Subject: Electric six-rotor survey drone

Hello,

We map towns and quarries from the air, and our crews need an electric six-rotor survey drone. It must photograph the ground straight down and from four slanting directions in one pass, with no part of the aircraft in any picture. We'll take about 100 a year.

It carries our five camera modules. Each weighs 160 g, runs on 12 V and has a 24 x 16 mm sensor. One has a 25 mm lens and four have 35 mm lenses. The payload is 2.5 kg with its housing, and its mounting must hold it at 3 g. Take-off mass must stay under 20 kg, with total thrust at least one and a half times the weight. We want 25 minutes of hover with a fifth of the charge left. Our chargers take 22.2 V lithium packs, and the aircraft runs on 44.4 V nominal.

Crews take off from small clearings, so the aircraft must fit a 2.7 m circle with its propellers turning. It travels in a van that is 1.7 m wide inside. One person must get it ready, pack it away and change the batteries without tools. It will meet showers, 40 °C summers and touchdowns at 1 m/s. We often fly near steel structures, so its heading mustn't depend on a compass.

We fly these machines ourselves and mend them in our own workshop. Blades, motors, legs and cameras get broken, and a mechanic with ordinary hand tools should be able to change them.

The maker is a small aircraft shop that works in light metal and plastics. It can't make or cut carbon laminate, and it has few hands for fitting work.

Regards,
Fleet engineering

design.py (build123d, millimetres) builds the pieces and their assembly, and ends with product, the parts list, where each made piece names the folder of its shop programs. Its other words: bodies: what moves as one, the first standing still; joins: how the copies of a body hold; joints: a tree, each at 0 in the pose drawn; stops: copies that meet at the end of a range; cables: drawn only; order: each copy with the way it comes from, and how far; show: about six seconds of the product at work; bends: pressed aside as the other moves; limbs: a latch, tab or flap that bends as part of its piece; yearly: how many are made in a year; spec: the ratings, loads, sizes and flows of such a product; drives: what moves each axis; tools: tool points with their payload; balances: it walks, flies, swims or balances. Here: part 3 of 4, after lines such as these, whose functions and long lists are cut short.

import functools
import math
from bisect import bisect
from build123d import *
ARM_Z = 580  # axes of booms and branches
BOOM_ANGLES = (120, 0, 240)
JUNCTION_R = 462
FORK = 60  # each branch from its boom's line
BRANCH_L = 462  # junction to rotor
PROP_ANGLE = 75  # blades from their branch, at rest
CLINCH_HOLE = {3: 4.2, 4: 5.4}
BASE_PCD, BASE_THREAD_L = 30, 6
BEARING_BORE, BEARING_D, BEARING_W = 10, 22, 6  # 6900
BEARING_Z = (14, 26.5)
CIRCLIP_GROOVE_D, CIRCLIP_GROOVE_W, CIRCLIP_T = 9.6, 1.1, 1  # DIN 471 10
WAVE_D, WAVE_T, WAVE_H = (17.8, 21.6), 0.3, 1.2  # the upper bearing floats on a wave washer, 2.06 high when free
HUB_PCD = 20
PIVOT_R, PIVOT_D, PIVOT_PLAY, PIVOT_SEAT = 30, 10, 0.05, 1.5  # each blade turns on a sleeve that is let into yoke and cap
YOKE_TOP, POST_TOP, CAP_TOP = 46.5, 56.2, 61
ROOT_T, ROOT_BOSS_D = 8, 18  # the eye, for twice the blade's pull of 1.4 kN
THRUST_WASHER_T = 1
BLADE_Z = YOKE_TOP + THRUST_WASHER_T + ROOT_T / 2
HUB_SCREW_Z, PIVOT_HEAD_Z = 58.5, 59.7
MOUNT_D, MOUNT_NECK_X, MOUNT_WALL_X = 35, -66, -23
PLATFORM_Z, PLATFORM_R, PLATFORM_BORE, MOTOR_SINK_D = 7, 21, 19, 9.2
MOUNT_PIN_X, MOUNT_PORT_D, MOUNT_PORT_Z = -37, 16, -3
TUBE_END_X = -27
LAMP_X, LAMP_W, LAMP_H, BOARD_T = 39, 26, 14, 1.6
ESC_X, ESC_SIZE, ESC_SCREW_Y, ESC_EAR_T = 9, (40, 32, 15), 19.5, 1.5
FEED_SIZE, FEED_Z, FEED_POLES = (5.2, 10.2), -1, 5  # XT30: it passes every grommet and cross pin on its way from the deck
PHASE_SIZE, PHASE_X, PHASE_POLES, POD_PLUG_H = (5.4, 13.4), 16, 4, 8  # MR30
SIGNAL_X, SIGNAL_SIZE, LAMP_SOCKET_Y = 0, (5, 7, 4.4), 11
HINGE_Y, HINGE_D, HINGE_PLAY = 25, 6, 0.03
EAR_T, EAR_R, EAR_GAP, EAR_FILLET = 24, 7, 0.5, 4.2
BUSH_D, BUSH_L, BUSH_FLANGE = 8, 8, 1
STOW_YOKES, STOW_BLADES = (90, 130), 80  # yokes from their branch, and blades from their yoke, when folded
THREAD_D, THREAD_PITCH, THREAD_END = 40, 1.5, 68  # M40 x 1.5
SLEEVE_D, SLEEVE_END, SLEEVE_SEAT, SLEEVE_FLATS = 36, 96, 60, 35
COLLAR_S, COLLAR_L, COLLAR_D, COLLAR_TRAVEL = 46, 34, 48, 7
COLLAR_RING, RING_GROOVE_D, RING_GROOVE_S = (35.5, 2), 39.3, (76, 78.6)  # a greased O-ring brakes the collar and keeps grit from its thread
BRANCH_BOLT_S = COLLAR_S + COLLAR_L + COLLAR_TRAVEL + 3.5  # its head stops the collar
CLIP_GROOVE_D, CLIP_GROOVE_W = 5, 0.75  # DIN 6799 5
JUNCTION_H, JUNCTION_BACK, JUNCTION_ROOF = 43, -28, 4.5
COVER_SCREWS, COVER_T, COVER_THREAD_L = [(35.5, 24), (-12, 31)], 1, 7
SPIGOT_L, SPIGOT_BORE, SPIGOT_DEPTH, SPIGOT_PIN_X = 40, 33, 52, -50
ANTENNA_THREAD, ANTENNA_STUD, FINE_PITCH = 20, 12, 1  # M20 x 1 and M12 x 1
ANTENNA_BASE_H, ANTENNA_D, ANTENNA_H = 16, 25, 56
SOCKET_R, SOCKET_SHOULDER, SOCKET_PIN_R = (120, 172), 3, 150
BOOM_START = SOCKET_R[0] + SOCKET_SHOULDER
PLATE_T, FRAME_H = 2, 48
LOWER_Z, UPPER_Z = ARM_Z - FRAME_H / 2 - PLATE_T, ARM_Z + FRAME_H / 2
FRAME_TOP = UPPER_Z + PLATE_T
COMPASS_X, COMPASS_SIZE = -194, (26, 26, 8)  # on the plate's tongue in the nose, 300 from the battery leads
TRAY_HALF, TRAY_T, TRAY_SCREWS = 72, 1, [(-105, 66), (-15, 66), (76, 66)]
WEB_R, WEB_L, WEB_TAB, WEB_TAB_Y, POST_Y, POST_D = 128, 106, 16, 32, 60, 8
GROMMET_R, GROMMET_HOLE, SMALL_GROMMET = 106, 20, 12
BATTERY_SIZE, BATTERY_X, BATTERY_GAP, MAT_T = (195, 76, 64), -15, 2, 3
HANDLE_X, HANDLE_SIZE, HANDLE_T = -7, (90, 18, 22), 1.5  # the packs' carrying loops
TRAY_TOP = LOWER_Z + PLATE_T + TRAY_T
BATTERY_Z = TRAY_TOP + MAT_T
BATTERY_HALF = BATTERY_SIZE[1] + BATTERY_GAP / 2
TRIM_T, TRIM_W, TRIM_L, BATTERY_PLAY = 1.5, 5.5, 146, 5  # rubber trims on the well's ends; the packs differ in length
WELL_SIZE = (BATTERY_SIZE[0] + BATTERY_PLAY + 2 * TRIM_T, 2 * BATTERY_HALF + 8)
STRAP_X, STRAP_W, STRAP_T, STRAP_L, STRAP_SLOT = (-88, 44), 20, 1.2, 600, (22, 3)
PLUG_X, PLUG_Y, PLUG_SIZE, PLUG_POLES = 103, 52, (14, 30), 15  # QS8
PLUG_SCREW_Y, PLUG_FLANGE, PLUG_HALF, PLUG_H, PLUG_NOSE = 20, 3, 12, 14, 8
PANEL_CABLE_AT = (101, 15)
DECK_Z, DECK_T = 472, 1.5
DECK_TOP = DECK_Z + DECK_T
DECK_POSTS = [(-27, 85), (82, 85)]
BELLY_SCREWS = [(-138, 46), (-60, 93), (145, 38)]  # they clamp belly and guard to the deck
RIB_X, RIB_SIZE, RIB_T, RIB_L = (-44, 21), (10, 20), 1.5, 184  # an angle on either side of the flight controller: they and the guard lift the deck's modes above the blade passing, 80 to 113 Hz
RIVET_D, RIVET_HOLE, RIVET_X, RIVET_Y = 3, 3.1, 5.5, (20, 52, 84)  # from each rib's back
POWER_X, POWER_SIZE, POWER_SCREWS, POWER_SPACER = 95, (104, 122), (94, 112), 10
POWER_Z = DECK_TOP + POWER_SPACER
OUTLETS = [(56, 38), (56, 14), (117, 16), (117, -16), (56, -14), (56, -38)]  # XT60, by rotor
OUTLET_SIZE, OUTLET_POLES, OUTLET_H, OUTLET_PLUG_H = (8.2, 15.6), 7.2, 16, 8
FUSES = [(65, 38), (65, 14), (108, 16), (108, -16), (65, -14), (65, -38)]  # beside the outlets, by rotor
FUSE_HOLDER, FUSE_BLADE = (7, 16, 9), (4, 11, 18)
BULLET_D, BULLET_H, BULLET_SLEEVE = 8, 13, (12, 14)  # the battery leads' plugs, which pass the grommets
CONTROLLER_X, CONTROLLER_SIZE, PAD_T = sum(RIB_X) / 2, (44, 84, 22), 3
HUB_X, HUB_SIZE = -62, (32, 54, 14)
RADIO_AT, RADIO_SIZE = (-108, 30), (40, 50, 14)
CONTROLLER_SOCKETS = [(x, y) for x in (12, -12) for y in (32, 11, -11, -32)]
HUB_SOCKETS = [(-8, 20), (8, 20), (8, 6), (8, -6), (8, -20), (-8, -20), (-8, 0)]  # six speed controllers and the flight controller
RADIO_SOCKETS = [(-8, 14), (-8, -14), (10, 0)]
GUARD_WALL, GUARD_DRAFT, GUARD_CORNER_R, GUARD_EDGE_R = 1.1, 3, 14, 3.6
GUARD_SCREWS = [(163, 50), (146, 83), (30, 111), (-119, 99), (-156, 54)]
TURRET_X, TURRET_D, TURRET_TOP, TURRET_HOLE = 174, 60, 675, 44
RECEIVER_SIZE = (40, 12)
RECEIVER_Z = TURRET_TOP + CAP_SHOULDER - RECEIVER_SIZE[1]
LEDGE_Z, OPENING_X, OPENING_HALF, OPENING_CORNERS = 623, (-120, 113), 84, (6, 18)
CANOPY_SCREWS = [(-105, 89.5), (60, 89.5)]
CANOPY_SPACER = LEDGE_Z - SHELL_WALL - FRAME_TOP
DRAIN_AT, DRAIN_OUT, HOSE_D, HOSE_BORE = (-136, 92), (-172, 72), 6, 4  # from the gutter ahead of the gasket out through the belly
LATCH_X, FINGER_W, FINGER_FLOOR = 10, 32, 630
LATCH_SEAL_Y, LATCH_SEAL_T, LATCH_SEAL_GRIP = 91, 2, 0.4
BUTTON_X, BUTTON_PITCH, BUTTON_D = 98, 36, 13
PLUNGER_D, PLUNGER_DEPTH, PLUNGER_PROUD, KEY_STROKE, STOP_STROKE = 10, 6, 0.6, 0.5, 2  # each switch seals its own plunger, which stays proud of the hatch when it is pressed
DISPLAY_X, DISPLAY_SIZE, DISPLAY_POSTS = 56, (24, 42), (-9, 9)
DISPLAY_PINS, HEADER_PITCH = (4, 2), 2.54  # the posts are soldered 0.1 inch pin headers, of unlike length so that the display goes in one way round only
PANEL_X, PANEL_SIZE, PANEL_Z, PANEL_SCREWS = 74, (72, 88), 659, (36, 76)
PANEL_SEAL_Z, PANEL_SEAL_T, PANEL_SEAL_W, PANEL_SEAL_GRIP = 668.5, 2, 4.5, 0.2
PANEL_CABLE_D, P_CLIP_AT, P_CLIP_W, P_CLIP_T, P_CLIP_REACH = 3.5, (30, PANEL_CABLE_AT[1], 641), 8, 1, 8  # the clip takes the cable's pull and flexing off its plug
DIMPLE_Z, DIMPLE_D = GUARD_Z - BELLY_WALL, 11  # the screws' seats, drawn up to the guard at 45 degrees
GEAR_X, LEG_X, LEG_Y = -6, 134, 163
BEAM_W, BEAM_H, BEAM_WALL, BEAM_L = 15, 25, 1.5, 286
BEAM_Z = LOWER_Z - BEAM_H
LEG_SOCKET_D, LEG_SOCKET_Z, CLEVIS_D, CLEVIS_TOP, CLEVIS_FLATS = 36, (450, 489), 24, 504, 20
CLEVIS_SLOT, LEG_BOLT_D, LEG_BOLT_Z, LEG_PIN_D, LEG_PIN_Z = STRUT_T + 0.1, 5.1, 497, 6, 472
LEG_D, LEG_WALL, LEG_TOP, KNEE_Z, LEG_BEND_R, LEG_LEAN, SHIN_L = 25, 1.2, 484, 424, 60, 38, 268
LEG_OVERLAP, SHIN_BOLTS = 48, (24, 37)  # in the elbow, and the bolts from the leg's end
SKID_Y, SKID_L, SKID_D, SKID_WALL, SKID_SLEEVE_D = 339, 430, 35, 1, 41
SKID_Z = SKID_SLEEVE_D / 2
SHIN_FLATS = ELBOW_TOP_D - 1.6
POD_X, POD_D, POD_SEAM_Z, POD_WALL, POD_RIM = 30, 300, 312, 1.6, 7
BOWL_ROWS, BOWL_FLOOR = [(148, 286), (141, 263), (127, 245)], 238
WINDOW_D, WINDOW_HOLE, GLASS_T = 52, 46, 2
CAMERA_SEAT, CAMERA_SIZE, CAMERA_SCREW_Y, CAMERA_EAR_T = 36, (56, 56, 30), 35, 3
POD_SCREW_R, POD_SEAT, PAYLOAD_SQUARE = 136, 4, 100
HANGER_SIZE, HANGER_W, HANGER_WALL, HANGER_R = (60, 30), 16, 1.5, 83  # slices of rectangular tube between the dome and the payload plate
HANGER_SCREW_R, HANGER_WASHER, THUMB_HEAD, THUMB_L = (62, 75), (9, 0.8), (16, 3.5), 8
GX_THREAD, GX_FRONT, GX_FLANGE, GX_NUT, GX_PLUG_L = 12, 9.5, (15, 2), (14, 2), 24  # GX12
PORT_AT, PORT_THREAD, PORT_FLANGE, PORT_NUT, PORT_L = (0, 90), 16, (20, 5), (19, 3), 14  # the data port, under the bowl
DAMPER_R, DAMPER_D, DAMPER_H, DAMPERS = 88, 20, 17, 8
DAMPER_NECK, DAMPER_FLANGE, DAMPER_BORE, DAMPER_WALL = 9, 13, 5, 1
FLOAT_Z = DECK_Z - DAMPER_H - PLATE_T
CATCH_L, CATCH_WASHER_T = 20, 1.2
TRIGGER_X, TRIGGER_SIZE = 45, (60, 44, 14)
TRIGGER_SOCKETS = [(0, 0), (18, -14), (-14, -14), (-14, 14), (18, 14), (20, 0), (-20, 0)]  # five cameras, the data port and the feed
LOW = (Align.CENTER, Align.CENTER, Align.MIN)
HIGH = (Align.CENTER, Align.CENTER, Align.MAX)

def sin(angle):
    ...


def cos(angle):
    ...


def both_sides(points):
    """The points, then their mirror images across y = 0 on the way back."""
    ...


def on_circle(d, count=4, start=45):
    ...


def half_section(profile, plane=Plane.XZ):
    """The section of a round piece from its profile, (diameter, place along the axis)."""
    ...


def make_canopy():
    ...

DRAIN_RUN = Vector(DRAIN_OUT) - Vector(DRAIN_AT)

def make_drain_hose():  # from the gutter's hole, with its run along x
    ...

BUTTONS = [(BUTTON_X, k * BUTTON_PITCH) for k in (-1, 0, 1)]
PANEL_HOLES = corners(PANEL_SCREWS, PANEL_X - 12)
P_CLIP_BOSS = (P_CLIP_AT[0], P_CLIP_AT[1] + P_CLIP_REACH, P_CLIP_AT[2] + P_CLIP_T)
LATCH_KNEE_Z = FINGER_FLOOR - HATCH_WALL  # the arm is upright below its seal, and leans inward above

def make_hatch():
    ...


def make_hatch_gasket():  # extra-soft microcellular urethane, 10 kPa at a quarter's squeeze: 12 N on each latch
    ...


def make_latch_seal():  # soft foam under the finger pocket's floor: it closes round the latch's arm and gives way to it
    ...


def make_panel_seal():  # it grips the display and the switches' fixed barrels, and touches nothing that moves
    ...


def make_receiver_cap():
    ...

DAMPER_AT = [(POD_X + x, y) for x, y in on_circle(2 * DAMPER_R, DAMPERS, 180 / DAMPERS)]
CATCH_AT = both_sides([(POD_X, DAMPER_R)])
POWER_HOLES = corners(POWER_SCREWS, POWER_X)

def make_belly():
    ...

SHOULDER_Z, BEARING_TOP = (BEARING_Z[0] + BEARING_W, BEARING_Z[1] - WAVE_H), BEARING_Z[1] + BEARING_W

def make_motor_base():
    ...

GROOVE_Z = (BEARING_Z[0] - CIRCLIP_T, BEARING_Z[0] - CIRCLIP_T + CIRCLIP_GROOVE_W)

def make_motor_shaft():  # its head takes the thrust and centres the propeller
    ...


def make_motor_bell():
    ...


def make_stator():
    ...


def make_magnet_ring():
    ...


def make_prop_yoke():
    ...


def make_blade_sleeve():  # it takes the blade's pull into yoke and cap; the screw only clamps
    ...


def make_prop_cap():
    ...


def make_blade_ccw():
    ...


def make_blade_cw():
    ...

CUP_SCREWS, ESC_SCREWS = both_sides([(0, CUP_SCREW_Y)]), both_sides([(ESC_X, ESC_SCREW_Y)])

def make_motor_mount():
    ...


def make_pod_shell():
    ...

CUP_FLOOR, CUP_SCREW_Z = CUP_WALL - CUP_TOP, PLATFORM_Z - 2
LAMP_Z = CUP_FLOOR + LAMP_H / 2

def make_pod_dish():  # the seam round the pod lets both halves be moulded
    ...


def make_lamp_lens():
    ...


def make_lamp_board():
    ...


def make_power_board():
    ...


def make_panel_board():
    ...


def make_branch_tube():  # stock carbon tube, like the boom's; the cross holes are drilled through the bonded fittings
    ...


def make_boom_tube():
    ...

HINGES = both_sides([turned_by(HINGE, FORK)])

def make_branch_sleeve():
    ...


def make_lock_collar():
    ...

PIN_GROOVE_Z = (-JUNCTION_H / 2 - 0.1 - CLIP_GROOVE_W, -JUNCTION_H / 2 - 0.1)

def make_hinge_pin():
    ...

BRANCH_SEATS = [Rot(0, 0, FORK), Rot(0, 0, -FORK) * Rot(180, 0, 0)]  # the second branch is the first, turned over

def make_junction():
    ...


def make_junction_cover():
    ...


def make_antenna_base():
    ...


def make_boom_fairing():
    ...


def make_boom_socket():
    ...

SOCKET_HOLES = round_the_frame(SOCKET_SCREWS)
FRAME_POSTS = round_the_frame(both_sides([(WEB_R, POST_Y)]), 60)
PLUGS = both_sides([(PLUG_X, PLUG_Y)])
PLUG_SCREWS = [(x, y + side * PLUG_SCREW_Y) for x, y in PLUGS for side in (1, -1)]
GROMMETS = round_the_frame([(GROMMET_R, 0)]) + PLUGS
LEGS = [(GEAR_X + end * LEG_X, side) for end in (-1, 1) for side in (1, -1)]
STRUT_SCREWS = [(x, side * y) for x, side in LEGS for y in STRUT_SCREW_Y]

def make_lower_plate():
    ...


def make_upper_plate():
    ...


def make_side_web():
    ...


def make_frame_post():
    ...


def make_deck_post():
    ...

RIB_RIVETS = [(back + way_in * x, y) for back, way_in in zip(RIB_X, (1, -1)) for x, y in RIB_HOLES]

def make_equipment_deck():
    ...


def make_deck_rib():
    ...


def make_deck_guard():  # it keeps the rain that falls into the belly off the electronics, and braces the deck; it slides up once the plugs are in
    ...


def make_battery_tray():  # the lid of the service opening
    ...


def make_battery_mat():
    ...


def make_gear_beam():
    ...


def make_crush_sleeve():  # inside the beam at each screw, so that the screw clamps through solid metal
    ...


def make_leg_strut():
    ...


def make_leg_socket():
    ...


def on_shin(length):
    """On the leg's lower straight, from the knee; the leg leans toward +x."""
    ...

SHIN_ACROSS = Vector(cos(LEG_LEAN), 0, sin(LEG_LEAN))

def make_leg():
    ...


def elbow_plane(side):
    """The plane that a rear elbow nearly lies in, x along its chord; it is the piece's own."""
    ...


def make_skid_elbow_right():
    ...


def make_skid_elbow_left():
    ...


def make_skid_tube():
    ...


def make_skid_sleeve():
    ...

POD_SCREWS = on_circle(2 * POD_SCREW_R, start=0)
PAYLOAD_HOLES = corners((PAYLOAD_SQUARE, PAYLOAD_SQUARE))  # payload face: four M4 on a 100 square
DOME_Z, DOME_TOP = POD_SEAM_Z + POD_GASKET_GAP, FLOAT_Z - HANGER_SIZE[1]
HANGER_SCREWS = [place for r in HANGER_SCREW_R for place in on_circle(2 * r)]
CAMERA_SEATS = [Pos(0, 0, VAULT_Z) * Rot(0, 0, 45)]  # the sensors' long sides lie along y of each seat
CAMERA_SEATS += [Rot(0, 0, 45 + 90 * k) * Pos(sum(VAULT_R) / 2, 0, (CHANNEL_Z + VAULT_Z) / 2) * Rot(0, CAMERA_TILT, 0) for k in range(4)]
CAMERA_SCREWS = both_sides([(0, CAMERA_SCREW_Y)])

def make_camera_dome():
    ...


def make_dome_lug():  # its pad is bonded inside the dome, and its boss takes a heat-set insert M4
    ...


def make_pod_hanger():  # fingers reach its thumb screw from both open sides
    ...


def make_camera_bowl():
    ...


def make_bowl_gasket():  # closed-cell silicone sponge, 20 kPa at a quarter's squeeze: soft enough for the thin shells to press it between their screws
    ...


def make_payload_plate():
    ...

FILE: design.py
# ---------------------------------------------------------------- Bought parts


def screw(kind, d, length):
    """Origin under the head, shank down; a countersunk head lies within its length."""
    head, high = {"cap": (1.5 * d + 1, d), "button": (1.9 * d, 0.55 * d), "sunk": (2.24 * d, 0.62 * d), "tapping": (1.9 * d, 0.83 * d)}[kind]
    top = {"cap": [(head, 0), (head, 0.9 * high), (0.9 * head, high)], "sunk": [(head, 0)]}.get(kind, [(head, 0), (head, 0.15 * high), (0.8 * head, 0.65 * high), (0.45 * head, high)])
    point = 0.8 * d if kind == "tapping" else 0.12 * d
    with BuildPart() as part:
        revolve(half_section([(0, -length), (d * (0.2 if kind == "tapping" else 0.77), -length), (d, point - length), (d, -high if kind == "sunk" else 0), *top, (0, top[-1][1])]), Axis.Z)
        with BuildSketch(Plane.XY.offset(top[-1][1])):
            RegularPolygon(0.31 * d, 6, major_radius=False)
        extrude(amount=-0.55 * high, mode=Mode.SUBTRACT)
    return part.part


def ring(bore, d, high, z=0):
    with BuildPart() as part:
        revolve(half_section([(bore, z), (d, z), (d, z + high), (bore, z + high)]), Axis.Z)
    return part.part


def lock_nut(d):  # ISO 10511
    flats, hexagon, high = {3: (5.5, 2.4, 3.9), 4: (7, 3.2, 5), 5: (8, 4.7, 6.2)}[d]
    with BuildPart() as nut:
        with BuildSketch():
            RegularPolygon(flats / 2, 6, major_radius=False)
        extrude(amount=hexagon)
        Cylinder(0.47 * flats, high, align=LOW)
        Hole(d / 2)
    return nut.part


def clinch_nut(d):
    body, high = {3: (6.3, 1.5), 4: (7.9, 2)}[d]
    with BuildPart() as nut:
        revolve(half_section([(d, -0.9), (CLINCH_HOLE[d], -0.9), (CLINCH_HOLE[d], 0), (body, 0), (body, high), (d, high)]), Axis.Z)
    return nut.part


def rivet(d, grip):  # as set, from z = 0 down
    head, high = 1.75 * d / 2, 0.6 * d
    with BuildPart() as part:
        with BuildSketch(Plane.XZ):
            with BuildLine():
                TangentArc((0, high), (head, 0), tangent=(1, 0))
                Polyline((head, 0), (d / 2, 0), (d / 2, -grip), (head, -grip))
                TangentArc((0, -grip - high), (head, -grip), tangent=(1, 0))
                Line((0, -grip - high), (0, high))
            make_face()
        revolve(axis=Axis.Z)
    return part.part


def spring_pin(d, length):  # ISO 8752, about its middle
    with BuildPart() as pin:
        Cylinder(d / 2, length)
        chamfer(pin.edges().filter_by(GeomType.CIRCLE), 0.1 * d)
        Hole(0.3 * d)
        Box(d, 0.1 * d, length, align=(Align.MIN, Align.CENTER, Align.CENTER), mode=Mode.SUBTRACT)
    return pin.part


def make_bearing_outer():
    with BuildPart() as outer:
        revolve(half_section([(13.85, 0.3), (19.2, 0.3), (19.2, 0), (BEARING_D, 0), (BEARING_D, BEARING_W), (19.2, BEARING_W), (19.2, BEARING_W - 0.3), (13.85, BEARING_W - 0.3)]), Axis.Z)
    return outer.part


def wave_washer(diameters, thick, high):
    wave = (high - thick) / 2
    rims = [Edge.make_spline([(d / 2 * cos(a), d / 2 * sin(a), wave + wave * cos(3 * a)) for a in range(0, 360, 10)], periodic=True) for d in diameters]
    with BuildPart() as washer:
        extrude(Face.make_surface_from_curves(*rims), amount=thick, dir=(0, 0, 1))
    return washer.part


def make_circlip():
    inner, back, lug, lug_w, gap, eye = CIRCLIP_GROOVE_D / 2, 1.8, 3.3, 3, 2.4, 1.5
    across = (gap + lug_w) / 2
    down = math.sqrt((inner + lug - eye) ** 2 - across**2)
    with BuildPart() as clip:
        with BuildSketch() as flat:
            with Locations((0, 0.2 * back)):
                Circle(inner + 0.8 * back)
            with Locations((-across, -0.6 * inner), (across, -0.6 * inner)):
                Rectangle(lug_w, inner + lug, align=(Align.CENTER, Align.MAX))
            Circle(inner + lug, mode=Mode.INTERSECT)
            Circle(inner, mode=Mode.SUBTRACT)
            Rectangle(gap, inner + 2 * lug, align=(Align.CENTER, Align.MAX), mode=Mode.SUBTRACT)
            fillet(flat.vertices(), 0.15 * back)
            with Locations((-across, -down), (across, -down)):
                Circle(eye / 2, mode=Mode.SUBTRACT)
        extrude(amount=CIRCLIP_T)
    return clip.part


def make_hinge_clip():
    with BuildPart() as clip:
        with BuildSketch():
            Circle(5.5)
            Circle(CLIP_GROOVE_D / 2, mode=Mode.SUBTRACT)
            Rectangle(6, 4.1, align=(Align.MIN, Align.CENTER), mode=Mode.SUBTRACT)
        extrude(amount=0.7)
    return clip.part


def make_collar_ring():
    with BuildPart() as part:
        Torus(sum(COLLAR_RING) / 2, COLLAR_RING[1] / 2)
    return part.part


def make_hinge_bush():
    with BuildPart() as bush:
        revolve(half_section([(HINGE_D, BUSH_FLANGE - BUSH_L), (BUSH_D, BUSH_FLANGE - BUSH_L), (BUSH_D, 0), (12, 0), (12, BUSH_FLANGE), (HINGE_D, BUSH_FLANGE)]), Axis.Z)
    return bush.part


def grommet(hole, bore, panel, flange=2, lip=2):
    with BuildPart() as part:
        revolve(half_section([(bore, -panel - 2), (hole + 2 * lip, -panel - 2), (hole + 2 * lip, -panel), (hole, -panel), (hole, 0), (hole + 2 * flange, 0), (hole + 2 * flange, 2), (bore, 2)]), Axis.Z)
    return part.part


def unit(size, sockets=(), socket=(10, 5, 3), radius=3):
    """A bought box that stands on z = 0, with plain sockets on its lid."""
    with BuildPart() as box:
        with BuildSketch():
            RectangleRounded(*size[:2], radius)
        extrude(amount=size[2])
        chamfer(box.edges().group_by(Axis.Z)[-1], 1)
        if sockets:
            with Locations(*((x, y, size[2]) for x, y in sockets)):
                Box(*socket, align=LOW)
    return box.part


FEED_SEAT = Plane((-ESC_SIZE[0] / 2, 0, PLATFORM_Z - FEED_Z), x_dir=(0, 0, 1), z_dir=(-1, 0, 0)).location  # the sockets' mouths, on the speed controller
PHASE_SEAT = Plane((PHASE_X - ESC_X, 0, ESC_SIZE[2] + PHASE_SIZE[0] / 2 + 0.3), x_dir=(0, 0, 1), z_dir=(1, 0, 0)).location


def make_speed_controller():
    with BuildPart() as controller:
        add(unit(ESC_SIZE))
        with BuildSketch():
            SlotCenterToCenter(2 * ESC_SCREW_Y, 7, rotation=90)
            with Locations((0, ESC_SCREW_Y), (0, -ESC_SCREW_Y)):
                Circle(3.2 / 2, mode=Mode.SUBTRACT)
        extrude(amount=ESC_EAR_T)
        with Locations((PHASE_X - ESC_X, 0, ESC_SIZE[2])):
            Box(PLUG_NOSE + 2, PHASE_SIZE[1], PHASE_SIZE[0] + 0.3, align=(Align.MAX, Align.CENTER, Align.MIN))
        with Locations((SIGNAL_X - ESC_X, 0, ESC_SIZE[2]), (PHASE_X - ESC_X, LAMP_SOCKET_Y, ESC_SIZE[2])):
            Box(*SIGNAL_SIZE, align=LOW)
        for seat, size in ((FEED_SEAT, FEED_SIZE), (PHASE_SEAT, PHASE_SIZE)):
            with BuildSketch(Plane(seat)):
                add(keyed_nose(size))
            extrude(amount=-PLUG_NOSE, mode=Mode.SUBTRACT)
    return controller.part


def panel_nut(d, flats, high):
    with BuildPart() as nut:
        with BuildSketch():
            RegularPolygon(flats / 2, 6, major_radius=False)
            Circle(d / 2, mode=Mode.SUBTRACT)
        extrude(amount=high)
    return nut.part


def turned_part(profile):
    with BuildPart() as part:
        revolve(half_section([(0, profile[0][1]), *profile, (0, profile[-1][1])]), Axis.Z)
    return part.part


def make_pod_socket():  # from the panel's back
    return turned_part([(GX_THREAD, -6.5), (GX_THREAD, -GX_FLANGE[1]), (GX_FLANGE[0], -GX_FLANGE[1]), (GX_FLANGE[0], 0), (GX_THREAD, 0), (GX_THREAD, GX_FRONT)])


def make_pod_plug():  # from the socket's end
    with BuildPart() as plug:
        add(turned_part([(15, -5), (15, 3), (13, 3), (13, GX_PLUG_L - 8), (10, GX_PLUG_L - 6), (10, GX_PLUG_L)]))
        Cylinder(GX_THREAD / 2, 5, align=HIGH, mode=Mode.SUBTRACT)
    return plug.part


def make_data_port():  # from the panel's outside, with its cap on
    return turned_part([(PORT_FLANGE[0] - 2, -PORT_FLANGE[1]), (PORT_FLANGE[0], 1 - PORT_FLANGE[1]), (PORT_FLANGE[0], 0), (PORT_THREAD, 0), (PORT_THREAD, PORT_L)])


def make_thumb_screw():
    d, high = THUMB_HEAD
    with BuildPart() as part:
        add(turned_part([(3.1, -THUMB_L), (4, 0.5 - THUMB_L), (4, 0), (d, 0), (d, high - 0.4), (d - 0.8, high)]))
        with PolarLocations(d / 2 + 0.3, 20):
            Cylinder(0.7, high, align=LOW, mode=Mode.SUBTRACT)
    return part.part


def make_main_socket():
    with BuildPart() as socket:
        add(turned_part([(4.2, -BOARD_T - 1), (4.2, 0), (BULLET_D + 2, 0), (BULLET_D + 2, BULLET_H)]))
        with Locations((0, 0, BULLET_H)):
            Hole(BULLET_D / 2, BULLET_H - 2)
    return socket.part


def make_rotor_fuse():  # a blade fuse in its holder
    with BuildPart() as fuse:
        Box(*FUSE_HOLDER, align=LOW)
        Box(*FUSE_BLADE, align=LOW)
    return fuse.part


def make_main_plug():
    return turned_part([(BULLET_D - 1, 3 - BULLET_H), (BULLET_D + 0.04, 4 - BULLET_H), (BULLET_D + 0.04, 0), (BULLET_SLEEVE[0], 0), BULLET_SLEEVE])


def make_battery():
    length, width, high = HANDLE_SIZE
    with BuildPart() as pack:
        add(unit(BATTERY_SIZE))
        with BuildSketch(Plane.XZ) as loop, Locations((HANDLE_X, BATTERY_SIZE[2])):
            RectangleRounded(length, 2 * high, 14)
            RectangleRounded(length - 2 * HANDLE_T, 2 * (high - HANDLE_T), 14 - HANDLE_T, mode=Mode.SUBTRACT)
        extrude(loop.sketch, width / 2, both=True)
    return pack.part

def make_well_trim():  # from the plate's edge, at its underside
    with BuildPart() as trim:
        with BuildSketch(Plane.XZ), Locations((0, PLATE_T / 2)):
            with Locations((TRIM_W / 2 - TRIM_T, 0)):
                RectangleRounded(TRIM_W, PLATE_T + 2, 0.8)
            Rectangle(TRIM_W, PLATE_T, align=(Align.MIN, Align.CENTER), mode=Mode.SUBTRACT)
        extrude(amount=TRIM_L / 2, both=True)
    return trim.part


def make_antenna():
    with BuildPart() as antenna:
        Cylinder(ANTENNA_D / 2, ANTENNA_H, align=LOW)
        fillet(antenna.edges().sort_by(Axis.Z)[-1], 4)
        Cylinder(ANTENNA_STUD / 2, 10, align=HIGH)
    return antenna.part


def keyed_nose(size):
    """The section in which an XT plug and its socket meet; two cut corners key it."""
    with BuildSketch() as nose:
        Rectangle(size[0] - 2, size[1] - 2)
        chamfer(nose.vertices().group_by(Axis.Y)[0], min(2, size[0] / 5))
    return nose.sketch


def xt_socket(size, low, high):
    with BuildPart() as socket:
        with BuildSketch(Plane.XY.offset(low)):
            RectangleRounded(*size, 1)
        extrude(amount=high - low)
        with BuildSketch(Plane.XY.offset(high)):
            add(keyed_nose(size))
        extrude(amount=-PLUG_NOSE, mode=Mode.SUBTRACT)
    return socket.part


def xt_plug(size, high):
    with BuildPart() as plug:
        add(unit((*size, high), radius=2))
        extrude(keyed_nose([side + 0.04 for side in size]), -PLUG_NOSE)
    return plug.part


def make_battery_socket():
    with BuildPart() as socket:
        with BuildSketch():
            RectangleRounded(PLUG_SIZE[0] + 2, 2 * PLUG_SCREW_Y + 7, 3)
            with Locations((0, PLUG_SCREW_Y), (0, -PLUG_SCREW_Y)):
                Circle(3.2 / 2, mode=Mode.SUBTRACT)
        extrude(amount=PLUG_FLANGE)
        add(xt_socket(PLUG_SIZE, -PLUG_HALF, PLUG_HALF))
    return socket.part


def make_battery_strap():
    inside = (2 * BATTERY_HALF, BATTERY_Z + BATTERY_SIZE[2] - LOWER_Z)
    with BuildPart() as strap:
        with BuildSketch(Plane.YZ), Locations((0, inside[1] / 2)):
            RectangleRounded(inside[0] + 2 * STRAP_T, inside[1] + 2 * STRAP_T, STRAP_T)
            Rectangle(*inside, mode=Mode.SUBTRACT)
            with Locations((0, inside[1] / 2 + 1.5 * STRAP_T)):  # its ends overlap on top of the packs
                Rectangle(STRAP_L - 2 * sum(inside) - math.pi * STRAP_T, STRAP_T)
        extrude(amount=STRAP_W / 2, both=True)
    return strap.part


BUTTON_H = TURRET_TOP - PANEL_Z - BOARD_T


def make_button():  # the switch's fixed barrel
    with BuildPart() as button:
        Box(12, 12, 4, align=LOW)
        Cylinder(BUTTON_D / 2, BUTTON_H, align=LOW)
        fillet(button.edges().sort_by(Axis.Z)[-1], 1)
        with Locations((0, 0, BUTTON_H)):
            Hole((PLUNGER_D + 0.1) / 2, PLUNGER_DEPTH)
    return button.part


def plunger(stroke):  # released
    with BuildPart() as part:
        with Locations((0, 0, BUTTON_H - PLUNGER_DEPTH + stroke)):
            Cylinder(PLUNGER_D / 2, PLUNGER_DEPTH + PLUNGER_PROUD, align=LOW)
        fillet(part.edges().sort_by(Axis.Z)[-1], PLUNGER_PROUD)
    return part.part


def make_cable_clip():  # about its cable, which lies along x
    with BuildPart() as clip:
        with BuildSketch(Plane.YZ):
            Circle(PANEL_CABLE_D / 2 + P_CLIP_T)
            Rectangle(P_CLIP_REACH + P_CLIP_W / 2, 2 * P_CLIP_T, align=(Align.MIN, Align.CENTER))
            Circle(PANEL_CABLE_D / 2, mode=Mode.SUBTRACT)
        extrude(amount=P_CLIP_W / 2, both=True)
        with Locations((0, P_CLIP_REACH)):
            Hole(3.2 / 2)
    return clip.part


def make_display():
    high = TURRET_TOP - PANEL_Z - BOARD_T - 1.5
    with BuildPart() as display:
        with Locations((0, 0, high)):
            Box(*DISPLAY_SIZE, 5, align=HIGH)
        for x, pins in zip(DISPLAY_POSTS, DISPLAY_PINS):
            with Locations((x, 0)):
                Box(HEADER_PITCH, pins * HEADER_PITCH, high - 5, align=LOW)
    return display.part


def make_damper():  # from the deck's underside
    waist, lip = DAMPER_FLANGE / 2, 1.5
    with BuildPart() as damper:
        with BuildSketch(Plane.XZ):
            with BuildLine():
                for z, panel, way_out in ((0, DECK_T, 1), (-DAMPER_H, PLATE_T, -1)):
                    end = [(waist, -lip), (waist, 0), (DAMPER_NECK / 2, 0), (DAMPER_NECK / 2, panel), (waist, panel), (waist - 1, panel + 2), (DAMPER_BORE / 2, panel + 2), (DAMPER_BORE / 2, -lip - DAMPER_WALL), (waist - 0.2, -lip - DAMPER_WALL)]
                    Polyline(*((r, z + way_out * step) for r, step in end))
                for r, wall in ((waist, 0), (waist - 0.2, DAMPER_WALL)):
                    ThreePointArc((r, -lip - wall), (DAMPER_D / 2 - wall, -DAMPER_H / 2), (r, lip + wall - DAMPER_H))
            make_face()
        revolve(axis=Axis.Z)
    return damper.part


def make_camera():
    with BuildPart() as camera:
        with BuildSketch(Plane.XY.offset(CAMERA_SEAT)):
            RectangleRounded(*CAMERA_SIZE[:2], 5)
        extrude(amount=CAMERA_SIZE[2])
        with BuildSketch(Plane.XY.offset(CAMERA_SEAT)):
            SlotCenterToCenter(2 * CAMERA_SCREW_Y, 9, rotation=90)
            with Locations(*CAMERA_SCREWS):
                Circle(3.2 / 2, mode=Mode.SUBTRACT)
        extrude(amount=CAMERA_EAR_T)
        revolve(half_section([(0, 9), (32, 9), (38, 6), (42, 6), (42, 20), (44, 20), (44, CAMERA_SEAT), (0, CAMERA_SEAT)]), Axis.Z)
    return camera.part


def disc(d, high):
    with BuildPart() as part:
        Cylinder(d / 2, high, align=LOW)
    return part.part


def hexagon_spacer(length):
    with BuildPart() as spacer:
        with BuildSketch():
            RegularPolygon(5.5 / 2, 6, major_radius=False)
            Circle(3 / 2, mode=Mode.SUBTRACT)
        extrude(amount=length)
    return spacer.part


# ---------------------------------------------------------------- Places

OVER = Rot(180, 0, 0)
CENTRE = Pos(0, 0, 0)
BOOMS = [Rot(0, 0, angle) * Pos(0, 0, ARM_Z) for angle in BOOM_ANGLES]
JUNCTIONS = [boom * Pos(JUNCTION_R, 0, 0) for boom in BOOMS]
HANDS = (1, -1) * len(BOOMS)  # rotors 1 to 6: anticlockwise, clockwise
BRANCHES = [junction * Rot(0, 0, hand * FORK) for junction in JUNCTIONS for hand in HANDS[:2]]
SLEEVES = [junction * seat for junction in JUNCTIONS for seat in BRANCH_SEATS]
PODS = [branch * Pos(BRANCH_L, 0, 0) for branch in BRANCHES]
PROPS = [pod * Rot(0, 0, hand * PROP_ANGLE) for pod, hand in zip(PODS, HANDS)]
BLADE_PIVOTS = [[prop * Rot(0, 0, half) * Pos(PIVOT_R, 0, 0) for half in (0, 180)] for prop in PROPS]
FOLD_PINS = [junction * Pos(x, y) for junction in JUNCTIONS for x, y in HINGES]
ANTENNA_SEATS = [junction * Pos(0, 0, JUNCTION_H / 2) for junction in JUNCTIONS]
GEAR = Pos(GEAR_X, 0, 0)
BEAM_SCREWS = SOCKET_HOLES[4:6]  # the rear beam shares two screws with the rear boom's socket
STRUTS = [Pos(x, 0, 0) * Rot(0, 0, 90 - 90 * side) for x, side in LEGS]
LEG_SOCKETS = [Pos(x, side * LEG_Y, 0) * Rot(0, 0, 0 if x > GEAR_X else 180) for x, side in LEGS]
LEG_PLACES = [Pos(x, side * LEG_Y, 0) * Rot(0, 0, side * (45 if x > GEAR_X else 135)) for x, side in LEGS]
ELBOW_BOLTS = [leg * Plane(on_shin(SHIN_L - back), x_dir=(0, 1, 0), z_dir=SHIN_ACROSS).location for leg in LEG_PLACES for back in SHIN_BOLTS]
SKIDS = [GEAR * Pos(-SKID_L / 2, side * SKID_Y, SKID_Z) for side in (1, -1)]
CAMERA_POD = Pos(POD_X, 0, 0)
CAMERAS = [CAMERA_POD * seat for seat in CAMERA_SEATS]
BATTERIES = [Pos(BATTERY_X, side * (BATTERY_SIZE[1] + BATTERY_GAP) / 2, BATTERY_Z) for side in (1, -1)]
TRIGGER = CAMERA_POD * Pos(TRIGGER_X, 0, DOME_TOP - POD_WALL) * OVER
CONTROLLERS = [pod * Pos(ESC_X, 0, PLATFORM_Z) * OVER for pod in PODS]
DRAINS = [Pos(DRAIN_AT[0], side * DRAIN_AT[1]) * Rot(0, 0, side * math.degrees(math.atan2(DRAIN_RUN.Y, DRAIN_RUN.X))) for side in (1, -1)]
WELL_ENDS = [Pos(BATTERY_X, 0, UPPER_Z) * Rot(0, 0, half) * Pos(WELL_SIZE[0] / 2, 0) for half in (0, 180)]
POD_SOCKET, DATA_PORT = CAMERA_POD * Pos(0, 0, DOME_TOP - POD_WALL), CAMERA_POD * Pos(*PORT_AT, BOWL_FLOOR)
ACROSS_X, ACROSS_Y = Rot(0, 90, 0), Rot(90, 0, 0)


def spots(points, z, turn=CENTRE, within=(CENTRE,)):
    """A place at each point, at height z, in each of the frames."""
    return [frame * Pos(x, y, z) * turn for frame in within for x, y in points]


def at_each(frames, x=0, y=0, z=0, turn=CENTRE):
    return [frame * Pos(x, y, z) * turn for frame in frames]


if __name__ == "__main__":
    canopy, hatch, hatch_gasket, receiver_cap, belly = make_canopy(), make_hatch(), make_hatch_gasket(), make_receiver_cap(), make_belly()
    latch_seal, panel_seal, battery_tray, blade_sleeve = make_latch_seal(), make_panel_seal(), make_battery_tray(), make_blade_sleeve()
    motor_base, motor_shaft, motor_bell, stator, magnet_ring = make_motor_base(), make_motor_shaft(), make_motor_bell(), make_stator(), make_magnet_ring()
    prop_yoke, prop_cap, blade_ccw, blade_cw = make_prop_yoke(), make_prop_cap(), make_blade_ccw(), make_blade_cw()
    motor_mount, pod_shell, pod_dish, lamp_lens, lamp_board = make_motor_mount(), make_pod_shell(), make_pod_dish(), make_lamp_lens(), make_lamp_board()
    branch_tube, boom_tube, branch_sleeve, lock_collar, hinge_pin = make_branch_tube(), make_boom_tube(), make_branch_sleeve(), make_lock_collar(), make_hinge_pin()
    junction, junction_cover, antenna_base, boom_fairing, boom_socket = make_junction(), make_junction_cover(), make_antenna_base(), make_boom_fairing(), make_boom_socket()
    lower_plate, upper_plate, side_web, frame_post, deck_post = make_lower_plate(), make_upper_plate(), make_side_web(), make_frame_post(), make_deck_post()
    equipment_deck, battery_mat, power_board, panel_board = make_equipment_deck(), make_battery_mat(), make_power_board(), make_panel_board()
    deck_rib, deck_guard, rib_rivet = make_deck_rib(), make_deck_guard(), rivet(RIVET_D, RIB_T + DECK_T)
    gear_beam, crush_sleeve, leg_strut, leg_socket, leg = make_gear_beam(), make_crush_sleeve(), make_leg_strut(), make_leg_socket(), make_leg()
    elbow_right, elbow_left, skid_tube, skid_sleeve = make_skid_elbow_right(), make_skid_elbow_left(), make_skid_tube(), make_skid_sleeve()
    camera_dome, camera_bowl, bowl_gasket, payload_plate = make_camera_dome(), make_camera_bowl(), make_bowl_gasket(), make_payload_plate()
    dome_lug, pod_hanger, hanger_washer = make_dome_lug(), make_pod_hanger(), ring(3.2, *HANGER_WASHER)

    bearing_outer, bearing_inner, preload_washer, circlip = make_bearing_outer(), ring(BEARING_BORE, 13.8, BEARING_W), wave_washer(WAVE_D, WAVE_T, WAVE_H), make_circlip()
    thrust_washer, friction_washer = ring(PIVOT_D + 0.5, 18, THRUST_WASHER_T), wave_washer((PIVOT_D + 0.3, 16), 0.2, POST_TOP - BLADE_Z - ROOT_T / 2)
    collar_ring, drain_hose, well_trim = make_collar_ring(), make_drain_hose(), make_well_trim()
    hinge_bush, hinge_clip, antenna, frame_grommet = make_hinge_bush(), make_hinge_clip(), make_antenna(), grommet(GROMMET_HOLE, 15, PLATE_T, 2.5, 2.5)
    plate_grommet, deck_grommet, mount_grommet = grommet(SMALL_GROMMET, 8, PLATE_T), grommet(SMALL_GROMMET, 8, DECK_T), grommet(MOUNT_PORT_D, 12, MOUNT_WALL_X - TUBE_END_X, lip=0.8)
    battery, battery_strap, battery_socket, battery_plug = make_battery(), make_battery_strap(), make_battery_socket(), xt_plug(PLUG_SIZE, PLUG_H)
    outlet, outlet_plug, main_socket, main_plug = xt_socket(OUTLET_SIZE, 0, OUTLET_H), xt_plug(OUTLET_SIZE, OUTLET_PLUG_H), make_main_socket(), make_main_plug()
    feed_plug, phase_plug, rotor_fuse = xt_plug(FEED_SIZE, POD_PLUG_H), xt_plug(PHASE_SIZE, POD_PLUG_H), make_rotor_fuse()
    pod_socket, pod_nut, pod_plug, data_port, port_nut = make_pod_socket(), panel_nut(GX_THREAD, *GX_NUT), make_pod_plug(), make_data_port(), panel_nut(PORT_THREAD, *PORT_NUT)
    speed_controller, flight_controller, controller_pad = make_speed_controller(), unit(CONTROLLER_SIZE, CONTROLLER_SOCKETS), unit((*CONTROLLER_SIZE[:2], PAD_T))
    signal_hub, radio_box, trigger_box = unit(HUB_SIZE, HUB_SOCKETS), unit(RADIO_SIZE, RADIO_SOCKETS), unit(TRIGGER_SIZE, TRIGGER_SOCKETS)
    button, display, receiver, damper, camera, window = make_button(), make_display(), disc(*RECEIVER_SIZE), make_damper(), make_camera(), disc(WINDOW_D, GLASS_T)
    key_plunger, stop_plunger, cable_clip, compass = plunger(KEY_STROKE), plunger(STOP_STROKE), make_cable_clip(), unit(COMPASS_SIZE)
    mount_pin, spigot_pin, socket_pin, leg_pin = spring_pin(4, 35), spring_pin(5, 40), spring_pin(5, 45), spring_pin(LEG_PIN_D, 35)
    m3x6, m3x8, m3x10, m3x25, m4x8, m4x10, m4x20, m4x30, m4x35, m5x35 = (screw("button", *size) for size in ((3, 6), (3, 8), (3, 10), (3, 25), (4, 8), (4, 10), (4, 20), (4, 30), (4, 35), (5, 35)))
    branch_bolt, leg_bolt, motor_screw = screw("cap", 4, 45), screw("cap", 5, 30), screw("sunk", 4, 10)
    tapping_screw, panel_screw, thumb_screw = screw("tapping", 2.9, 9.5), screw("tapping", 2.2, 6.5), make_thumb_screw()
    nut_m3, nut_m4, nut_m5, clinch_m3, clinch_m4, insert = lock_nut(3), lock_nut(4), lock_nut(5), clinch_nut(3), clinch_nut(4), ring(4, 5, 8, -8)
    canopy_spacer, board_spacer, catch_spacer, catch_washer = hexagon_spacer(CANOPY_SPACER), hexagon_spacer(POWER_SPACER), ring(4.3, 8, CATCH_L), ring(4.3, 16, CATCH_WASHER_T)

    pivots = [pivot for pair in BLADE_PIVOTS for pivot in pair]
    bearing_seats = [pod * Pos(0, 0, z) for pod in PODS for z in BEARING_Z]
    socket_screws = spots(SOCKET_HOLES, LOWER_Z, OVER)
    assembly = Compound(children=[
        Pos(0, 0, LOWER_Z) * lower_plate,  # Lower plate-1
        Pos(0, 0, UPPER_Z) * upper_plate,  # Upper plate-1
        *[place * side_web for place in at_each(BOOMS, turn=Rot(0, 0, 60) * Plane.YZ.offset(WEB_R - PLATE_T / 2).location)],  # Side web
        *[place * frame_post for place in spots(FRAME_POSTS, LOWER_Z + PLATE_T)],  # Frame post
        *[place * m3x8 for place in spots(FRAME_POSTS, LOWER_Z, OVER) + spots(FRAME_POSTS, FRAME_TOP)],  # Post screw
        *[place * frame_grommet for place in spots(GROMMETS, LOWER_Z + PLATE_T)],  # Grommet
        Pos(*PANEL_CABLE_AT, FRAME_TOP) * plate_grommet,  # Plate grommet-1
        *[place * boom_socket for place in BOOMS],  # Boom socket
        *[place * m4x8 for place in socket_screws[:4] + socket_screws[6:] + spots(SOCKET_HOLES, FRAME_TOP)],  # Socket screw
        *[place * m4x35 for place in spots(BEAM_SCREWS, BEAM_Z, OVER)],  # Beam screw
        *[place * socket_pin for place in at_each(BOOMS, SOCKET_PIN_R)],  # Socket pin
        *[place * boom_tube for place in at_each(BOOMS, BOOM_START)],  # Boom tube
        *[place * boom_fairing for place in at_each(JUNCTIONS, JUNCTION_BACK)],  # Boom fairing
        *[place * spigot_pin for place in at_each(JUNCTIONS, SPIGOT_PIN_X)],  # Spigot pin
        *[place * junction for place in JUNCTIONS],  # Junction
        *[place * junction_cover for place in at_each(JUNCTIONS, z=-JUNCTION_H / 2 - COVER_T)],  # Junction cover
        *[place * m3x6 for place in spots(both_sides(COVER_SCREWS), -JUNCTION_H / 2 - COVER_T, OVER, JUNCTIONS)],  # Cover screw
        *[place * antenna_base for place in ANTENNA_SEATS],  # Antenna base
        *[place * antenna for place in at_each(ANTENNA_SEATS[:1], z=ANTENNA_BASE_H)],  # Radio antenna
        *[place * antenna for place in at_each(ANTENNA_SEATS[1:], z=ANTENNA_BASE_H)],  # RTK antenna
        *[place * hinge_pin for place in FOLD_PINS],  # Hinge pin
        *[pin * Pos(0, 0, PIN_GROOVE_Z[0]) * Rot(0, 0, -90 * hand) * hinge_clip for pin, hand in zip(FOLD_PINS, HANDS)],  # Hinge clip
        *[place * branch_sleeve for place in SLEEVES],  # Branch sleeve
        *[pin * turn * Pos(0, 0, EAR_T / 2) * hinge_bush for pin in FOLD_PINS for turn in (CENTRE, OVER)],  # Hinge bush
        *[place * lock_collar for place in BRANCHES],  # Lock collar
        *[place * collar_ring for place in at_each(BRANCHES, sum(RING_GROOVE_S) / 2, turn=ACROSS_X)],  # Collar ring
        *[place * branch_tube for place in at_each(BRANCHES, SLEEVE_SEAT)],  # Branch tube
        *[place * branch_bolt for place in at_each(BRANCHES, BRANCH_BOLT_S, z=SLEEVE_FLATS / 2)],  # Branch bolt
        *[place * nut_m4 for place in at_each(BRANCHES, BRANCH_BOLT_S, z=-SLEEVE_FLATS / 2, turn=OVER * Rot(0, 0, 30))],  # Branch nut
        *[place * motor_mount for place in PODS],  # Motor mount
        *[place * mount_pin for place in at_each(PODS, MOUNT_PIN_X, turn=ACROSS_Y)],  # Mount pin
        *[place * mount_grommet for place in at_each(PODS, MOUNT_WALL_X, z=MOUNT_PORT_Z, turn=ACROSS_X)],  # Mount grommet
        *[place * pod_shell for place in PODS],  # Pod shell
        *[place * pod_dish for place in PODS],  # Pod dish
        *[place * tapping_screw for place in spots(CUP_SCREWS, CUP_SCREW_Z, OVER, PODS)],  # Pod screw
        *[place * lamp_lens for place in PODS[:3]],  # Green lens
        *[place * lamp_lens for place in PODS[3:]],  # Red lens
        *[place * lamp_board for place in at_each(PODS, z=LAMP_Z, turn=Plane.YZ.offset(LAMP_X).location)],  # Lamp board
        *[place * speed_controller for place in CONTROLLERS],  # Speed controller
        *[place * FEED_SEAT * feed_plug for place in CONTROLLERS],  # Feed plug
        *[place * PHASE_SEAT * phase_plug for place in CONTROLLERS],  # Phase plug
        *[place * m3x6 for place in spots(ESC_SCREWS, PLATFORM_Z - ESC_EAR_T, OVER, PODS)],  # Controller screw
        *[place * motor_base for place in PODS],  # Motor base
        *[place * motor_screw for place in spots(on_circle(BASE_PCD), PLATFORM_Z + 0.1, OVER, PODS)],  # Motor screw
        *[place * stator for place in PODS],  # Motor stator
        *[place * bearing_outer for place in bearing_seats],  # Bearing outer ring
        *[place * bearing_inner for place in bearing_seats],  # Bearing inner ring
        *[place * preload_washer for place in at_each(PODS, z=SHOULDER_Z[1])],  # Preload washer
        *[place * circlip for place in at_each(PROPS, z=GROOVE_Z[0])],  # Circlip
        *[place * motor_shaft for place in PROPS],  # Motor shaft
        *[place * motor_bell for place in PROPS],  # Motor bell
        *[place * magnet_ring for place in PROPS],  # Magnet rotor
        *[place * prop_yoke for place in PROPS],  # Prop yoke
        *[place * prop_cap for place in PROPS],  # Prop cap
        *[place * m3x25 for place in spots(on_circle(HUB_PCD), HUB_SCREW_Z, within=PROPS)],  # Hub screw
        *[place * thrust_washer for place in at_each(pivots, z=YOKE_TOP)],  # Thrust washer
        *[place * friction_washer for place in at_each(pivots, z=BLADE_Z + ROOT_T / 2)],  # Friction washer
        *[place * blade_sleeve for place in at_each(pivots, z=YOKE_TOP - PIVOT_SEAT)],  # Blade sleeve
        *[place * m4x20 for place in at_each(pivots, z=PIVOT_HEAD_Z)],  # Blade screw
        *[place * blade_ccw for pair in BLADE_PIVOTS[::2] for place in at_each(pair, z=BLADE_Z)],  # Blade CCW
        *[place * blade_cw for pair in BLADE_PIVOTS[1::2] for place in at_each(pair, z=BLADE_Z)],  # Blade CW
        *[place * deck_post for place in spots(both_sides(DECK_POSTS), DECK_TOP)],  # Deck post
        *[place * m3x8 for place in spots(both_sides(DECK_POSTS), LOWER_Z + PLATE_T) + spots(both_sides(DECK_POSTS), DECK_Z, OVER)],  # Deck screw
        Pos(0, 0, DECK_Z) * equipment_deck,  # Equipment deck-1
        *[Pos(x, 0, DECK_TOP) * Rot(0, 0, half) * deck_rib for x, half in zip(RIB_X, (0, 180))],  # Deck rib
        *[place * rib_rivet for place in spots(RIB_RIVETS, DECK_TOP + RIB_T)],  # Rib rivet
        Pos(POD_X, 0, DECK_TOP) * deck_grommet,  # Deck grommet-1
        *[place * clinch_m3 for place in spots(both_sides(BELLY_SCREWS), DECK_TOP)],  # Belly nut
        *[place * clinch_m4 for place in spots(CATCH_AT, DECK_TOP)],  # Deck nut
        *[place * board_spacer for place in spots(POWER_HOLES, DECK_TOP)],  # Board spacer
        *[place * m3x6 for place in spots(POWER_HOLES, DECK_Z, OVER) + spots(POWER_HOLES, POWER_Z + BOARD_T)],  # Board screw
        Pos(POWER_X, 0, POWER_Z) * power_board,  # Power board-1
        *[place * outlet for place in spots(OUTLETS, POWER_Z + BOARD_T)],  # Outlet
        *[place * outlet_plug for place in spots(OUTLETS, POWER_Z + BOARD_T + OUTLET_H)],  # Outlet plug
        *[place * rotor_fuse for place in spots(FUSES, POWER_Z + BOARD_T)],  # Rotor fuse
        *[place * main_socket for place in spots(PLUGS, POWER_Z + BOARD_T)],  # Main socket
        *[place * main_plug for place in spots(PLUGS, POWER_Z + BOARD_T + BULLET_H)],  # Main plug
        Pos(CONTROLLER_X, 0, DECK_TOP) * controller_pad,  # Controller pad-1
        Pos(CONTROLLER_X, 0, DECK_TOP + PAD_T) * flight_controller,  # Flight controller-1
        Pos(HUB_X, 0, DECK_TOP) * signal_hub,  # Signal hub-1
        Pos(*RADIO_AT, DECK_TOP) * radio_box,  # Radio-1
        Pos(RADIO_AT[0], -RADIO_AT[1], DECK_TOP) * radio_box,  # RTK receiver-1
        Pos(COMPASS_X, 0, LOWER_Z + PLATE_T) * compass,  # Compass-1
        Pos(0, 0, 0) * deck_guard,  # Deck guard-1
        *[place * clinch_m3 for place in spots(both_sides(GUARD_SCREWS), LOWER_Z + PLATE_T)],  # Guard nut
        *[place * m3x6 for place in spots(both_sides(GUARD_SCREWS), LOWER_Z - GUARD_WALL, OVER)],  # Guard screw
        Pos(0, 0, 0) * belly,  # Belly-1
        *[place * m3x6 for place in spots(both_sides(BELLY_SCREWS), DIMPLE_Z, OVER)],  # Belly screw
        *[place * clinch_m3 for place in spots(both_sides(TRAY_SCREWS), LOWER_Z, OVER)],  # Tray nut
        Pos(0, 0, LOWER_Z + PLATE_T) * battery_tray,  # Battery tray-1
        *[place * m3x6 for place in spots(both_sides(TRAY_SCREWS), TRAY_TOP)],  # Tray screw
        Pos(0, 0, TRAY_TOP) * battery_mat,  # Battery mat-1
        *[place * well_trim for place in WELL_ENDS],  # Well trim
        *[place * battery for place in BATTERIES],  # Battery
        *[Pos(x, 0, LOWER_Z) * battery_strap for x in STRAP_X],  # Battery strap
        *[place * battery_socket for place in spots(PLUGS, FRAME_TOP)],  # Battery socket
        *[place * clinch_m3 for place in spots(PLUG_SCREWS, UPPER_Z, OVER)],  # Plug nut
        *[place * m3x8 for place in spots(PLUG_SCREWS, FRAME_TOP + PLUG_FLANGE)],  # Plug screw
        *[place * battery_plug for place in spots(PLUGS, FRAME_TOP + PLUG_HALF)],  # Battery plug
        *[place * canopy_spacer for place in spots(both_sides(CANOPY_SCREWS), FRAME_TOP)],  # Canopy spacer
        *[place * m3x8 for place in spots(both_sides(CANOPY_SCREWS), UPPER_Z, OVER) + spots(both_sides(CANOPY_SCREWS), LEDGE_Z)],  # Canopy screw
        Pos(0, 0, 0) * canopy,  # Canopy-1
        *[place * drain_hose for place in DRAINS],  # Drain hose
        Pos(TURRET_X, 0, TURRET_TOP) * receiver_cap,  # Receiver cap-1
        Pos(TURRET_X, 0, RECEIVER_Z) * receiver,  # Satellite receiver-1
        Pos(0, 0, 0) * hatch_gasket,  # Hatch gasket-1
        Pos(0, 0, 0) * hatch,  # Hatch-1
        *[Pos(LATCH_X, 0, LATCH_KNEE_Z - LATCH_SEAL_T) * Rot(0, 0, half) * latch_seal for half in (0, 180)],  # Latch seal
        Pos(0, 0, PANEL_SEAL_Z) * panel_seal,  # Panel seal-1
        Pos(PANEL_X, 0, PANEL_Z) * panel_board,  # Panel board-1
        *[place * panel_screw for place in spots(PANEL_HOLES, PANEL_Z, OVER)],  # Panel screw
        *[place * button for place in spots(BUTTONS[::2], PANEL_Z + BOARD_T)],  # Button
        *[place * key_plunger for place in spots(BUTTONS[::2], PANEL_Z + BOARD_T)],  # Button plunger
        Pos(*BUTTONS[1], PANEL_Z + BOARD_T) * button,  # Stop button-1
        Pos(*BUTTONS[1], PANEL_Z + BOARD_T) * stop_plunger,  # Stop plunger-1
        Pos(*P_CLIP_AT) * cable_clip,  # Cable clip-1
        Pos(*P_CLIP_BOSS) * Pos(0, 0, -2 * P_CLIP_T) * OVER * tapping_screw,  # Clip screw-1
        Pos(DISPLAY_X, 0, PANEL_Z + BOARD_T) * display,  # Display-1
        *[Pos(GEAR_X + end * LEG_X, 0, BEAM_Z) * gear_beam for end in (-1, 1)],  # Gear beam

        *[place * crush_sleeve for place in spots(STRUT_SCREWS + BEAM_SCREWS, BEAM_Z + BEAM_WALL)],  # Crush sleeve
        *[place * leg_strut for place in STRUTS],  # Leg strut
        *[place * m5x35 for place in spots(STRUT_SCREWS, LOWER_Z + PLATE_T)],  # Strut screw
        *[place * leg_socket for place in LEG_SOCKETS],  # Leg socket
        *[place * leg_bolt for place in at_each(LEG_SOCKETS, CLEVIS_FLATS / 2, z=LEG_BOLT_Z, turn=ACROSS_X)],  # Leg bolt
        *[place * nut_m5 for place in at_each(LEG_SOCKETS, -CLEVIS_FLATS / 2, z=LEG_BOLT_Z, turn=ACROSS_X * OVER)],  # Leg nut
        *[place * leg_pin for place in at_each(LEG_SOCKETS, z=LEG_PIN_Z, turn=ACROSS_X)],  # Leg pin
        *[place * leg for place in LEG_PLACES],  # Leg
        *[GEAR * Rot(0, 0, half) * elbow_plane(1).location * elbow_right for half in (0, 180)],  # Skid elbow right
        *[GEAR * Rot(0, 0, half) * elbow_plane(-1).location * elbow_left for half in (180, 0)],  # Skid elbow left
        *[place * m4x35 for place in at_each(ELBOW_BOLTS, z=SHIN_FLATS / 2)],  # Elbow bolt
        *[place * nut_m4 for place in at_each(ELBOW_BOLTS, z=-SHIN_FLATS / 2, turn=OVER)],  # Elbow nut
        *[place * skid_tube for place in SKIDS],  # Skid tube
        *[place * skid_sleeve for place in SKIDS],  # Skid sleeve
        *[place * damper for place in spots(DAMPER_AT, DECK_Z)],  # Damper
        Pos(POD_X, 0, FLOAT_Z) * payload_plate,  # Payload plate-1
        *[place * catch_spacer for place in spots(CATCH_AT, DIMPLE_Z - CATCH_L)],  # Catch spacer
        *[place * catch_washer for place in spots(CATCH_AT, DIMPLE_Z - CATCH_L, OVER)],  # Catch washer
        *[place * m4x30 for place in spots(CATCH_AT, DIMPLE_Z - CATCH_L - CATCH_WASHER_T, OVER)],  # Catch bolt
        *[place * clinch_m4 for place in spots(PAYLOAD_HOLES, FLOAT_Z + PLATE_T, within=[CAMERA_POD])],  # Payload nut
        CAMERA_POD * camera_dome,  # Camera dome-1
        POD_SOCKET * pod_socket,  # Pod socket-1
        POD_SOCKET * Pos(0, 0, POD_WALL) * pod_nut,  # Pod nut-1
        POD_SOCKET * Pos(0, 0, GX_FRONT) * pod_plug,  # Pod plug-1
        *[CAMERA_POD * place * pod_hanger for place in PolarLocations(0, len(PAYLOAD_HOLES), 45)],  # Pod hanger
        *[place * hanger_washer for place in spots(HANGER_SCREWS, DOME_TOP - POD_WALL, OVER, [CAMERA_POD])],  # Hanger washer
        *[place * m3x10 for place in spots(HANGER_SCREWS, DOME_TOP - POD_WALL - HANGER_WASHER[1], OVER, [CAMERA_POD])],  # Hanger screw
        *[place * nut_m3 for place in spots(HANGER_SCREWS, DOME_TOP + HANGER_WALL, within=[CAMERA_POD])],  # Hanger nut
        *[place * thumb_screw for place in spots(PAYLOAD_HOLES, FLOAT_Z - HANGER_WALL, OVER, [CAMERA_POD])],  # Dome screw
        *[CAMERA_POD * place * dome_lug for place in PolarLocations(0, len(POD_SCREWS))],  # Dome lug
        *[place * insert for place in spots(POD_SCREWS, POD_SEAM_Z, OVER, [CAMERA_POD])],  # Dome insert
        TRIGGER * trigger_box,  # Trigger box-1
        CAMERA_POD * Pos(0, 0, POD_SEAM_Z) * bowl_gasket,  # Bowl gasket-1
        CAMERA_POD * camera_bowl,  # Camera bowl-1
        DATA_PORT * data_port,  # Data port-1
        DATA_PORT * Pos(0, 0, POD_WALL) * port_nut,  # Port nut-1
        *[place * m4x10 for place in spots(POD_SCREWS, POD_SEAM_Z - POD_SEAT, OVER, [CAMERA_POD])],  # Bowl screw
        *[place * window for place in at_each(CAMERAS, z=POD_WALL)],  # Window
        CAMERAS[0] * camera,  # Camera-1
        *[place * camera for place in CAMERAS[1:]],  # Oblique camera
        *[place * tapping_screw for place in spots(CAMERA_SCREWS, CAMERA_SEAT + CAMERA_EAR_T, within=CAMERAS)],  # Camera screw
    ])


# ---------------------------------------------------------------- Product


def point(frame, x=0, y=0, z=0):
    return [round(v, 3) for v in (frame * Pos(x, y, z)).position]


def way(frame, x=0, y=0, z=0):
    return [round(v, 5) for v in ((frame * Pos(x, y, z)).position - frame.position).normalized()]


def copies(name, first, last=None):
    return [f"{name}-{k}" for k in range(first, (last or first) + 1)]


def share(name, n, each):
    """The copies of a piece that belong to unit n, where every unit has so many."""
    return copies(name, each * (n - 1) + 1, each * n)


def put(names, toward=None, travel=40, **more):
    step = {"put": [names] if isinstance(names, str) else names}
    return {**step, "from": toward, "travel": travel, **more} if toward else {**step, **more}


def made(folder, material, finish, **more):
    return {"folder": folder, "material": material, "finish": finish, **more}


def bought(name, finish=None, material=None, grams=None, **more):
    return {"bought": name, **{key: value for key, value in (("finish", finish), ("material", material), ("grams", grams)) if value}, **more}


def thread(male, d, pitch, start, end):
    return {"male": male, "d": d, "pitch": pitch, "from": list(start), "to": list(end)}


UP, DOWN = [0, 0, 1], [0, 0, -1]
ROTORS = range(1, len(PODS) + 1)
ALLOY = "aluminium 6061-T6"
BLACK, GREY, DARK, CARBON = "#2e2d2c anodised aluminium", "#9a9c9f anodised aluminium", "#66686b anodised aluminium", "#2e2d2c plastic"
MOTOR = "frameless brushless outrunner motor 8110, 24 slots, 28 poles, 100 rpm/V, 44.4 V 900 W, 1.3 N m"
KEY, STOP = (f"sealed push switch IP67 for boards, base 12 x 12, barrel 13, {kind}, 50 mA" for kind in ("momentary", "latching"))
COLLAR_OPEN = round(360 * COLLAR_TRAVEL / THREAD_PITCH)


def blade_of(n, side):
    return f"Blade {'CCW' if n % 2 else 'CW'}-{2 * ((n - 1) // 2) + side}"


def lens_of(n):
    return f"Green lens-{n}" if n <= 3 else f"Red lens-{n - 3}"


def junction_of(n):
    return f"Junction-{(n + 1) // 2}"


def stowed(n):
    """Before a branch folds, its collar is backed off and its blades are laid back; an outer branch's blades point away from the inner one's hub."""
    hand = HANDS[n - 1]
    return {f"collar {n}": COLLAR_OPEN, f"rotor {n}": STOW_YOKES[hand < 0] - PROP_ANGLE, f"blade {n}a": hand * STOW_BLADES, f"blade {n}b": -hand * STOW_BLADES}


ANTENNAS = ["Radio antenna-1", "RTK antenna-1", "RTK antenna-2"]
ELBOWS = ["Skid elbow left-1", "Skid elbow right-2", "Skid elbow right-1", "Skid elbow left-2"]  # by leg
KEYS, CAMERA_COPIES = [*copies("Button", 1, 2), "Stop button-1"], ["Camera-1", *copies("Oblique camera", 1, 4)]
PLUNGERS = [*copies("Button plunger", 1, 2), "Stop plunger-1"]
BEAM_SLEEVES = {1: (1, 3, 2, 4), 2: (9, 10, 5, 7, 6, 8)}  # by beam, from its middle outward
